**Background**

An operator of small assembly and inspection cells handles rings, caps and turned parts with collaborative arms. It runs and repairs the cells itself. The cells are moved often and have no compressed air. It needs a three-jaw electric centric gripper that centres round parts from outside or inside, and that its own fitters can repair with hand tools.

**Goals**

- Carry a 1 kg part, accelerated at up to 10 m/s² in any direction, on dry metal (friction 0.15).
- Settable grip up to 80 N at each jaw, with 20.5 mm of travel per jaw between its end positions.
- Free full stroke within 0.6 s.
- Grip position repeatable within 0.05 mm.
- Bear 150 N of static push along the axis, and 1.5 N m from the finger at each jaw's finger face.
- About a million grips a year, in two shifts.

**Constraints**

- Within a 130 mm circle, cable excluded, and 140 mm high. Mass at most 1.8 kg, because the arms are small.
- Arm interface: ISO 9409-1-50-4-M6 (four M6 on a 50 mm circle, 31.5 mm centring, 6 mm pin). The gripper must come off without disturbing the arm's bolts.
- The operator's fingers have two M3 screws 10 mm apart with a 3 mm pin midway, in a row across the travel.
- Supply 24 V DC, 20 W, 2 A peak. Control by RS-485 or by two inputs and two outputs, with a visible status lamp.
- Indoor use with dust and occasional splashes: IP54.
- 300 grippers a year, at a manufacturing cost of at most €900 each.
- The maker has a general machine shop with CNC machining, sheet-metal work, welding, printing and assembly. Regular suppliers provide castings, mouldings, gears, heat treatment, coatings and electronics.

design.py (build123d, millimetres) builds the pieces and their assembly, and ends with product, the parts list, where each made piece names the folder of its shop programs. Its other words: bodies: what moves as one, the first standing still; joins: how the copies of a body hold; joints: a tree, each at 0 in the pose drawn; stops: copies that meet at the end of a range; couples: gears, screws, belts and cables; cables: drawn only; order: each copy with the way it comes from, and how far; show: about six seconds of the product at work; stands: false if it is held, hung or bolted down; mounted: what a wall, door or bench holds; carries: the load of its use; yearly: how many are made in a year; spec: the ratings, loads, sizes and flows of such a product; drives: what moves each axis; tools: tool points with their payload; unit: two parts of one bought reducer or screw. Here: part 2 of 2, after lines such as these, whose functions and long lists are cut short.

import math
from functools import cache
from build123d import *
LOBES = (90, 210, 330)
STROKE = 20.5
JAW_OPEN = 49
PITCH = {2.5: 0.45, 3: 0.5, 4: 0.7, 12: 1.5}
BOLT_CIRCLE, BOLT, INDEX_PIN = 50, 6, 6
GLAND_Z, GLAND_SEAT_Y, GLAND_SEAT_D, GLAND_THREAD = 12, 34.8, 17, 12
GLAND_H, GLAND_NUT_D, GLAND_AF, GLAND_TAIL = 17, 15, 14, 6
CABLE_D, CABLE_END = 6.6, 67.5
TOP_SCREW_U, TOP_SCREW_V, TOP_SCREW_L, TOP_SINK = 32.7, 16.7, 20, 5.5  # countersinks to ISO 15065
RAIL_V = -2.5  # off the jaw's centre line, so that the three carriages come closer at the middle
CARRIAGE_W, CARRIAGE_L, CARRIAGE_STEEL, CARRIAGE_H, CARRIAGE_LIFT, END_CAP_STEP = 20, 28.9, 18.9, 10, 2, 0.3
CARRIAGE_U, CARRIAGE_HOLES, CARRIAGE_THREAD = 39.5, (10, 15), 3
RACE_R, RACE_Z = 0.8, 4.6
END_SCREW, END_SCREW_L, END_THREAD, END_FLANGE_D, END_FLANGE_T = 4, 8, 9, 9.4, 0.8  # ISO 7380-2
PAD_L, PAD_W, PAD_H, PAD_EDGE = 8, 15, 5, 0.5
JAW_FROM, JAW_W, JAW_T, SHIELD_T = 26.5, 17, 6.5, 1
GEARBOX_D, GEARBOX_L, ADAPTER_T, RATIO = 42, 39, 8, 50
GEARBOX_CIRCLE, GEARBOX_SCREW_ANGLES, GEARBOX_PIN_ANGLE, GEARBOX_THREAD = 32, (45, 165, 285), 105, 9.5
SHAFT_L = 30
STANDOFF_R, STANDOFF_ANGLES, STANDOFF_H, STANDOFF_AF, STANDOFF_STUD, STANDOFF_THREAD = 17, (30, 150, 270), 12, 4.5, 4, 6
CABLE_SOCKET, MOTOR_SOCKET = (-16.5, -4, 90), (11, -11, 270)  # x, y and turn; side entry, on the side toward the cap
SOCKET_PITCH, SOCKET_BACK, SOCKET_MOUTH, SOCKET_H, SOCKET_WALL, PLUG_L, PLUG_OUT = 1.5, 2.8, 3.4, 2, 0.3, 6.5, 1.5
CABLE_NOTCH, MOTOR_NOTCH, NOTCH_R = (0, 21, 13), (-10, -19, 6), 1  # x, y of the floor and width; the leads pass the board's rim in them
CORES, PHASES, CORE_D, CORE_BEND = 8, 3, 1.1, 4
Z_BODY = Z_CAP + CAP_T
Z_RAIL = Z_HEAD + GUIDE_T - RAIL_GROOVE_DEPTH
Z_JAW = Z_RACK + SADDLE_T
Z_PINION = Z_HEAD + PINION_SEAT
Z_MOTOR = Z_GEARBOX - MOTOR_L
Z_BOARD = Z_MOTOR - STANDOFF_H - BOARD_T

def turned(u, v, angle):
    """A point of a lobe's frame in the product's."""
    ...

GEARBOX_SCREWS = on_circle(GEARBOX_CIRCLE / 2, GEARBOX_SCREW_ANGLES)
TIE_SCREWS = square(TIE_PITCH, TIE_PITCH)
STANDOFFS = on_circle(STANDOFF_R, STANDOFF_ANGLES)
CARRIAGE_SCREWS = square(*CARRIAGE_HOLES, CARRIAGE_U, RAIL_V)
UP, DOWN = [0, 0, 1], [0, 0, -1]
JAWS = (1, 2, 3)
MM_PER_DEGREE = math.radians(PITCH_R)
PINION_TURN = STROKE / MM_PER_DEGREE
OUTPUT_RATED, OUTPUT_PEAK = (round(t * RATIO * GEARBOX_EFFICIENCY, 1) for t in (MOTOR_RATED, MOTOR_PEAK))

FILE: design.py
GRIP = 80  # N at each jaw: 2.3 N m at the pinion, 1.2 A in the motor; the controller sets it by the current
FINGER = 1500 / GRIP  # the finger's length at which the grip makes the rated 1.5 N m
SPEED = 260  # degrees a second, 2170 rpm at the motor: a free stroke takes 0.49 s with its ramps
TOUCH_SPEED, TOUCH_WAY = 60, 2  # the last 2 mm before a taught size are closed at 10 mm/s: the rotor's 3 mJ add 27 N to each jaw's grip for a moment
GUIDE = "miniature ball guide MGN9C, stainless, preloaded, rail 50 long"
# The three tooth forces cancel; one jaw alone puts 255 N across the shaft.
GEARBOX = "planetary gearbox 42 mm, two stages, 50:1, 5 N m rated, 8 N m peak, keyed shaft 8 x 30 on two sealed ball bearings, 300 N radial"
MOTOR = "brushless servo motor 42 mm, 24 V 20 W, 0.07 N m, 2700 rpm, D-shaft 4 mm, with rear shaft"
CABLE_CONNECTOR = "Molex Pico-Lock 1.5 connector, 8 ways, 2.5 A, latching: socket 504050-0891 and plug 504051-0801"
MOTOR_CONNECTOR = "Molex Pico-Lock 1.5 connector, 3 ways, 3 A, latching: socket 504050-0391 and plug 504051-0301"


def copies(name, count, of_jaw=1):
    """All copies of a piece, or the count of them that one jaw has."""
    return [f"{name}-{(of_jaw - 1) * count + k + 1}" for k in range(count)]


def threads(points, size, start, end, male=False):
    return [{"male": male, "d": size, "pitch": PITCH[size], "from": [x, y, start], "to": [x, y, end]} for x, y in points]


def outward(jaw):
    return [*turned(1, 0, LOBES[jaw - 1]), 0]


def finger_tip(jaw):
    return [*turned(JAW_OPEN, 0, LOBES[jaw - 1]), Z_JAW + JAW_T + PAD_H + FINGER]


def put(names, way, travel):
    return {"put": names if isinstance(names, list) else [names], "from": way, "travel": travel}


def plug_pin(place, ways, k):
    """Where lead k leaves its plug."""
    x, y, turn = place
    dx, dy = turned(((ways - 1) / 2 - k) * SOCKET_PITCH, -SOCKET_MOUTH - PLUG_OUT, turn)
    return [x + dx, y + dy, Z_BOARD - SOCKET_H / 2]


def lead(colour, *points):
    return {"d": CORE_D, "finish": f"{colour} plastic", "through": [["frame", at, way] for at, way in points]}


def cable_core(k, colour):
    """From the end of the jacket down through the board's notch, and round a quarter turn under the board to the plug."""
    end = plug_pin(CABLE_SOCKET, CORES, k)
    x, y, z = CABLE_NOTCH[0] + (k - (CORES - 1) / 2) * SOCKET_PITCH, CABLE_NOTCH[1] + 2 * CORE_D, end[2]
    dx, dz = turned(CORE_D * 1.6, 0, (180, 135, 225, 90, 270, 45, 315, 0)[k])
    bend = CORE_BEND + k * SOCKET_PITCH
    return lead(colour, ([dx, GLAND_SEAT_Y - GLAND_TAIL, Z_BODY + GLAND_Z + dz], [0, -1, 0]), ([x, y, z + CORE_BEND], DOWN), ([x, y - CORE_BEND, z], [0, -1, 0]),
                ([x, end[1] + bend, z], [0, -1, 0]), ([x - bend, end[1], z], [-1, 0, 0]), (end, [-1, 0, 0]))


def motor_lead(k, colour):
    """From the motor's rear face straight down through the board's notch, and across under the board to the plug."""
    end = plug_pin(MOTOR_SOCKET, PHASES, k)
    x, y, z = MOTOR_NOTCH[0] - (k - (PHASES - 1) / 2) * SOCKET_PITCH, MOTOR_NOTCH[1] - 2 * CORE_D, end[2]
    bend = end[1] - y - CORE_BEND
    return lead(colour, ([x, MOTOR_NOTCH[1], Z_MOTOR], DOWN), ([x, y, z + CORE_BEND], DOWN), ([x, y + CORE_BEND, z], [0, 1, 0]), ([x + bend, end[1], z], [1, 0, 0]), (end, [1, 0, 0]))


def jaw_steps(n):
    """The rack is lowered into mesh in plain view, with its lug against the open stop, which times it, and against the carriage, which aligns it."""
    return [
        {"group": f"rack {n}", "steps": [{"put": [f"Rack-{n}"]}, put(copies("Jaw dowel", 2, n), UP, 10)]},
        put(f"@rack {n}", UP, 20),
        put(copies("Carriage screw", 4, n), UP, 12),
        put(f"Jaw-{n}", UP, 12),
        put(f"Jaw screw-{n}", UP, 20),
    ]


product = {
    "name": "Three-jaw electric centric gripper",
    "yearly": 300,
    "pieces": {
        "Flange": {"folder": "flange", "material": "aluminium 6061-T6", "finish": "#c8502e anodised"},
        "Cap": {"folder": "cap", "material": "aluminium 6061-T6", "finish": "#c8502e anodised"},
        "Body": {"folder": "body", "material": "aluminium 6061-T6", "finish": "#707072 anodised"},
        "Cover": {"folder": "cover", "material": "aluminium 6061-T6", "finish": "aluminium"},
        "Guide plate": {"folder": "guide_plate", "material": "aluminium 6061-T6", "finish": "aluminium"},
        "Jaw": {"folder": "jaw", "material": "stainless steel 420", "finish": "stainless steel"},  # cut from bar as sold, and not hardened
        "Rack": {"folder": "rack", "material": "alloy steel 42CrMo4", "finish": "blackened steel"},
        "Pinion": {"folder": "pinion", "material": "case-hardening steel 16MnCr5", "finish": "blackened steel"},
        "Magnet hub": {"folder": "magnet_hub", "material": "brass C360", "finish": "brass"},
        "Controller board": {"folder": "board", "material": "FR4", "finish": "green plastic"},
        "Rail": {"bought": GUIDE, "material": "stainless steel", "finish": "steel", "grams": 19},
        "Carriage": {"bought": GUIDE, "material": "stainless steel", "finish": "steel", "grams": 16,
                     "threads": threads(CARRIAGE_SCREWS, 3, CARRIAGE_H, CARRIAGE_H - CARRIAGE_THREAD)},
        "Gearbox housing": {"bought": GEARBOX, "material": "steel", "finish": "steel", "grams": 190,
                            "threads": threads(GEARBOX_SCREWS, 3, 0, -GEARBOX_THREAD) + threads(TIE_SCREWS, 3, -GEARBOX_L, ADAPTER_T - GEARBOX_L)},
        "Gearbox output": {"bought": GEARBOX, "material": "steel", "finish": "steel", "grams": 75, "threads": threads([(0, 0)], END_SCREW, SHAFT_L, SHAFT_L - END_THREAD)},
        "Gearbox input": {"bought": GEARBOX, "material": "steel", "finish": "steel", "grams": 25},
        "Motor stator": {"bought": MOTOR, "material": "steel", "finish": "blackened steel", "grams": 115, "threads": threads(STANDOFFS, 2.5, 0, STANDOFF_STUD + 1)},
        "Motor rotor": {"bought": MOTOR, "material": "steel", "finish": "steel", "grams": 35},
        "Key": {"bought": "parallel key DIN 6885 B 2x2x8", "material": "steel C45", "finish": "steel", "grams": 0.3},
        "Pinion clip": {"bought": "DIN6799 7"},
        "Encoder magnet": {"bought": "MAGNET 6x2.5"},  # magnetised across its diameter
        "Standoff": {"bought": "hexagon standoff M2.5 x 12, male and female", "material": "brass", "finish": "brass", "grams": 1.6,
                     "threads": threads([(0, 0)], 2.5, 0, STANDOFF_STUD, male=True) + threads([(0, 0)], 2.5, -STANDOFF_H, STANDOFF_THREAD - STANDOFF_H)},
        "Cable socket": {"bought": CABLE_CONNECTOR, "material": "PA6", "finish": "black plastic", "grams": 0.4},
        "Cable plug": {"bought": CABLE_CONNECTOR, "material": "PA6", "finish": "black plastic", "grams": 0.3},
        "Motor socket": {"bought": MOTOR_CONNECTOR, "material": "PA6", "finish": "black plastic", "grams": 0.2},
        "Motor plug": {"bought": MOTOR_CONNECTOR, "material": "PA6", "finish": "black plastic", "grams": 0.1},
        "Thermal pad": {"bought": "self-adhesive thermal gap pad 10 x 8 x 4, 3 W/mK", "material": "silicone", "finish": "blue rubber", "grams": 0.9},
        "Cap O-ring": {"bought": "ORING 55x1", "material": "rubber NBR"},
        "Plate O-ring": {"bought": "ORING 70x1", "material": "rubber NBR"},
        "Gearbox O-ring": {"bought": "ORING 38x1", "material": "rubber NBR"},
        "Lamp lens": {"bought": "light pipe 3 mm with 3.5 mm head", "material": "PC", "finish": "#6e4050 plastic", "grams": 0.1},
        "Cable gland": {"bought": "cable gland M12x1.5, nickel-plated brass, IP68, with its O-ring, for 4 to 7 mm", "material": "brass", "finish": "chrome", "grams": 14,
                        "threads": threads([(0, 0)], GLAND_THREAD, 0, -GLAND_TAIL, male=True)},
        "Body dowel": {"bought": "ISO2338 3x8"},
        "Jaw dowel": {"bought": "ISO2338 3x8"},
        "Gearbox dowel": {"bought": "ISO2338 3x8"},
        "Flange dowel": {"bought": "ISO2338 3x10"},
        # The screws of guides, jaws and drive are set with medium threadlocker; racks and guides are greased.
        "Rail screw": {"bought": "ISO4762 M3x8"},
        "Carriage screw": {"bought": "ISO7380 M3x5"},  # 2.7 in the carriage, whose thread is 3 deep
        "Jaw screw": {"bought": "ISO4762 M3x6"},  # class 12.9
        "Pinion screw": {"bought": "ISO 7380-2 M4x8 flanged button head screw", "material": "steel", "finish": "blackened steel", "grams": 1.4,
                         "threads": threads([(0, 0)], END_SCREW, 0, -END_SCREW_L, male=True)},
        "Gearbox screw": {"bought": "ISO4762 M3x16"},
        "Motor screw": {"bought": "ISO4762 M3x25"},
        "Body screw": {"bought": "ISO4762 M3x12", "finish": "stainless steel"},
        "Cover screw": {"bought": "ISO 14581 M2.5x20 countersunk hexalobular screw, A2", "material": "stainless steel 304", "finish": "stainless steel", "grams": 0.8,
                        "threads": threads([(0, 0)], 2.5, (2.5 - TOP_SINK) / 2, -TOP_SCREW_L, male=True)},
        "Board screw": {"bought": "ISO7380 M2.5x6"},
        "Cap screw": {"bought": "ISO10642 M2.5x8", "finish": "stainless steel"},
        "Ear screw": {"bought": "ISO7380 M4x8", "finish": "stainless steel"},
    },
    "bodies": {
        "frame": ["Flange-1"],
        "pinion": ["Pinion-1", "Key-1", "Gearbox output-1", "Pinion clip-1", "Pinion screw-1"],
        "rotor": ["Motor rotor-1", "Gearbox input-1", "Magnet hub-1", "Encoder magnet-1"],
        **{f"jaw {n}": [f"{name}-{n}" for name in ("Jaw", "Rack", "Carriage", "Jaw screw")] + copies("Carriage screw", 4, n) + copies("Jaw dowel", 2, n) for n in JAWS},
    },
    "joins": [
        ["Magnet hub-1", "Motor rotor-1", "glue"],
        ["Encoder magnet-1", "Magnet hub-1", "glue"],
        ["Lamp lens-1", "Body-1", "glue"],
        ["Thermal pad-1", "Cap-1", "glue"],
        ["Cable socket-1", "Controller board-1", "solder"],  # both sockets are reflowed in a second pass
        ["Motor socket-1", "Controller board-1", "solder"],
        *[[dowel, "Guide plate-1", "press"] for dowel in copies("Body dowel", 2) + ["Gearbox dowel-1"]],
        *[[dowel, "Body-1", "press"] for dowel in copies("Flange dowel", 2)],
        *[[dowel, f"Rack-{n}", "press"] for n in JAWS for dowel in copies("Jaw dowel", 2, n)],
    ],
    "joints": [
        {"name": "pinion", "type": "hinge", "on": "frame", "moves": "pinion", "at": [0, 0, Z_PINION], "axis": UP, "range": [0, PINION_TURN]},
        {"name": "rotor", "type": "hinge", "on": "frame", "moves": "rotor", "at": [0, 0, Z_MOTOR], "axis": UP},
        *[{"name": f"jaw {n}", "type": "slide", "on": "frame", "moves": f"jaw {n}", "at": [*turned(CARRIAGE_U, RAIL_V, LOBES[n - 1]), Z_RAIL + RACE_Z],
           "axis": [-k for k in outward(n)], "range": [0, STROKE]} for n in JAWS],
    ],
    # The controller finds the open stops at low speed and current, and brakes before either end.
    "stops": [{"joint": f"jaw {n}", "at": at, "between": [f"Rack-{n}", "Guide plate-1"]} for n in JAWS for at in (0, STROKE)],
    "couples": [
        {"follows": "rotor", "drive": "pinion", "ratio": RATIO, "between": ["Gearbox input-1", "Gearbox output-1"], "unit": True},
        *[{"follows": f"jaw {n}", "drive": "pinion", "ratio": MM_PER_DEGREE, "between": [f"Rack-{n}", "Pinion-1"]} for n in JAWS],
    ],
    "drives": [{"joint": "pinion", "by": ["Motor stator-1", "Motor rotor-1"], "rated": OUTPUT_RATED, "peak": OUTPUT_PEAK, "speed": SPEED, "brake": False}],
    # The three jaws carry the payload, by 36 N of friction at 0.15; the point between them stands still with the cover
    "tools": [{"on": "Cover-1", "at": [0, 0, Z_JAW + JAW_T + PAD_H], "payload_kg": 1}],
    # Rails: 24 V from outside, 0.8 A rated and 2 A peak, by cores 1 and 2 to J1, fuse F1 and reverse diode D1; 3.3 V, 0.1 A, from step-down converter U4.
    # Motor: three-phase bridge U2 (2.5 A peak) with shunt R1 in its return, by J2 and the three motor leads. There is no fan.
    # Encoder: U3 on the board, under the magnet. Lamp: D4 to D6 behind the lens. RS-485: U5, proof against 70 V, cores 3 and 4.
    # Two inputs: U6 and U7, cores 5 and 6. Two outputs: self-protected switches Q1 and Q2, cores 7 and 8. All share the supply's ground, and each line has a surge clamp.
    # The arm's emergency stop takes away the 24 V. There is no brake, so the grip then goes too; a protective stop leaves supply and grip on.
    "cables": [
        # The cable is fed outward through the gland by its far end, which has bare leads. Cores and motor leads hang out of the body while the board goes in.
        {"d": CABLE_D, "finish": "black rubber", "through": [["frame", [0, CABLE_END, Z_BODY + GLAND_Z], [0, -1, 0]],
                                                            ["frame", [0, GLAND_SEAT_Y - GLAND_TAIL, Z_BODY + GLAND_Z], [0, -1, 0]]]},
        *[cable_core(k, colour) for k, colour in enumerate(("red", "black", "yellow", "white", "green", "blue", "orange", "brown"))],
        *[motor_lead(k, colour) for k, colour in enumerate(("yellow", "green", "blue"))],
    ],
    "order": [
        {"put": ["Body-1"]},
        put("Lamp lens-1", [0, -1, 0], 12),
        put("Cable gland-1", [0, 1, 0], 12),
        put(copies("Flange dowel", 2), DOWN, 10),
        put("Plate O-ring-1", UP, 5),
        {"group": "head", "steps": [
            {"put": ["Guide plate-1"]},
            put(copies("Body dowel", 2) + ["Gearbox dowel-1"], DOWN, 10),
            put(copies("Rail", 3), UP, 15),
            put(copies("Rail screw", 6), UP, 20),
            *[put(f"Carriage-{n}", outward(n), 35) for n in JAWS],
            put("Gearbox O-ring-1", DOWN, 8),
            {"group": "drive", "steps": [  # their supplier joins motor and gearbox, with the leads opposite the pin hole
                {"put": ["Gearbox housing-1", "Gearbox output-1", "Gearbox input-1"]},
                put(["Motor stator-1", "Motor rotor-1"], DOWN, 20),
                put(copies("Motor screw", 4), DOWN, 35),
                put("Magnet hub-1", DOWN, 12),
                put("Encoder magnet-1", DOWN, 8),
                put(copies("Standoff", 3), DOWN, 15),
            ]},
            put("@drive", DOWN, 40),
            put(copies("Gearbox screw", 3), UP, 40),
            put("Pinion clip-1", [1, 0, 0], 20),
            put("Key-1", [1, 0, 0], 10),
            put("Pinion-1", UP, 15),
            put("Pinion screw-1", UP, 15),
            *[step for n in JAWS for step in jaw_steps(n)],
        ]},
        put("@head", UP, 80),
        put(copies("Body screw", 6), DOWN, 90),
        put("Cover-1", UP, 45),
        put(copies("Cover screw", 6), UP, 30),
        {"group": "controller", "steps": [{"put": ["Controller board-1"]}, put(["Cable socket-1", "Motor socket-1"], DOWN, 10)]},
        put("@controller", DOWN, 20),
        put(copies("Board screw", 3), DOWN, 20),
        {"put": ["Cable plug-1"], "path": [[PLUG_L, 0, 0], [0, 0, -15]]},
        {"put": ["Motor plug-1"], "path": [[-PLUG_L, 0, 0], [0, 0, -15]]},
        {"group": "cap", "steps": [{"put": ["Cap-1"]}, put("Cap O-ring-1", UP, 8), put("Thermal pad-1", UP, 8)]},
        put("@cap", DOWN, 12),
        put(copies("Cap screw", 4), DOWN, 12),
        put("Flange-1", DOWN, 25),  # in use it is bolted to the arm first, and the gripper slides between its ears until the dowels seat
        put(["Ear screw-1", "Ear screw-2"], [1, 0, 0], 15),
        put(["Ear screw-3", "Ear screw-4"], [-1, 0, 0], 15),
    ],
    "show": [
        {"move": {"pinion": PINION_TURN}, "seconds": 1.5},
        {"move": {"pinion": 0}, "seconds": 1.5},
        {"move": {"pinion": 0.6 * PINION_TURN}, "seconds": 0.8},
        {"move": {"pinion": 0.6 * PINION_TURN + TOUCH_WAY / MM_PER_DEGREE}, "seconds": TOUCH_WAY / MM_PER_DEGREE / TOUCH_SPEED, "steady": True},
        {"light": True, "seconds": 1},
        {"move": {"pinion": 0}, "seconds": 1},
    ],
    "stands": False,
    "mounted": ["Flange-1"],
    "carries": [{"on": copies("Jaw", 3), "newtons": 150}],
    "spec": {
        "size": [None, None, 124.5], "grams": 1500, "volts": 24, "watts": 20,
        "ip": 54,
        "mates": [["Flange-1", f"PCD {BOLT_CIRCLE}"], ["Jaw-1", "M3"]],
        "work": [{"drive": "pinion", "by": "motor", "out": f"jaw {n}", "travel": STROKE, "newtons": GRIP, "rated": 1000 * OUTPUT_RATED / len(JAWS)} for n in JAWS],
        "loads": [{"on": f"Jaw-{n}", "newtons": GRIP, "way": outward(n), "at": finger_tip(n)} for n in JAWS],
    },
}
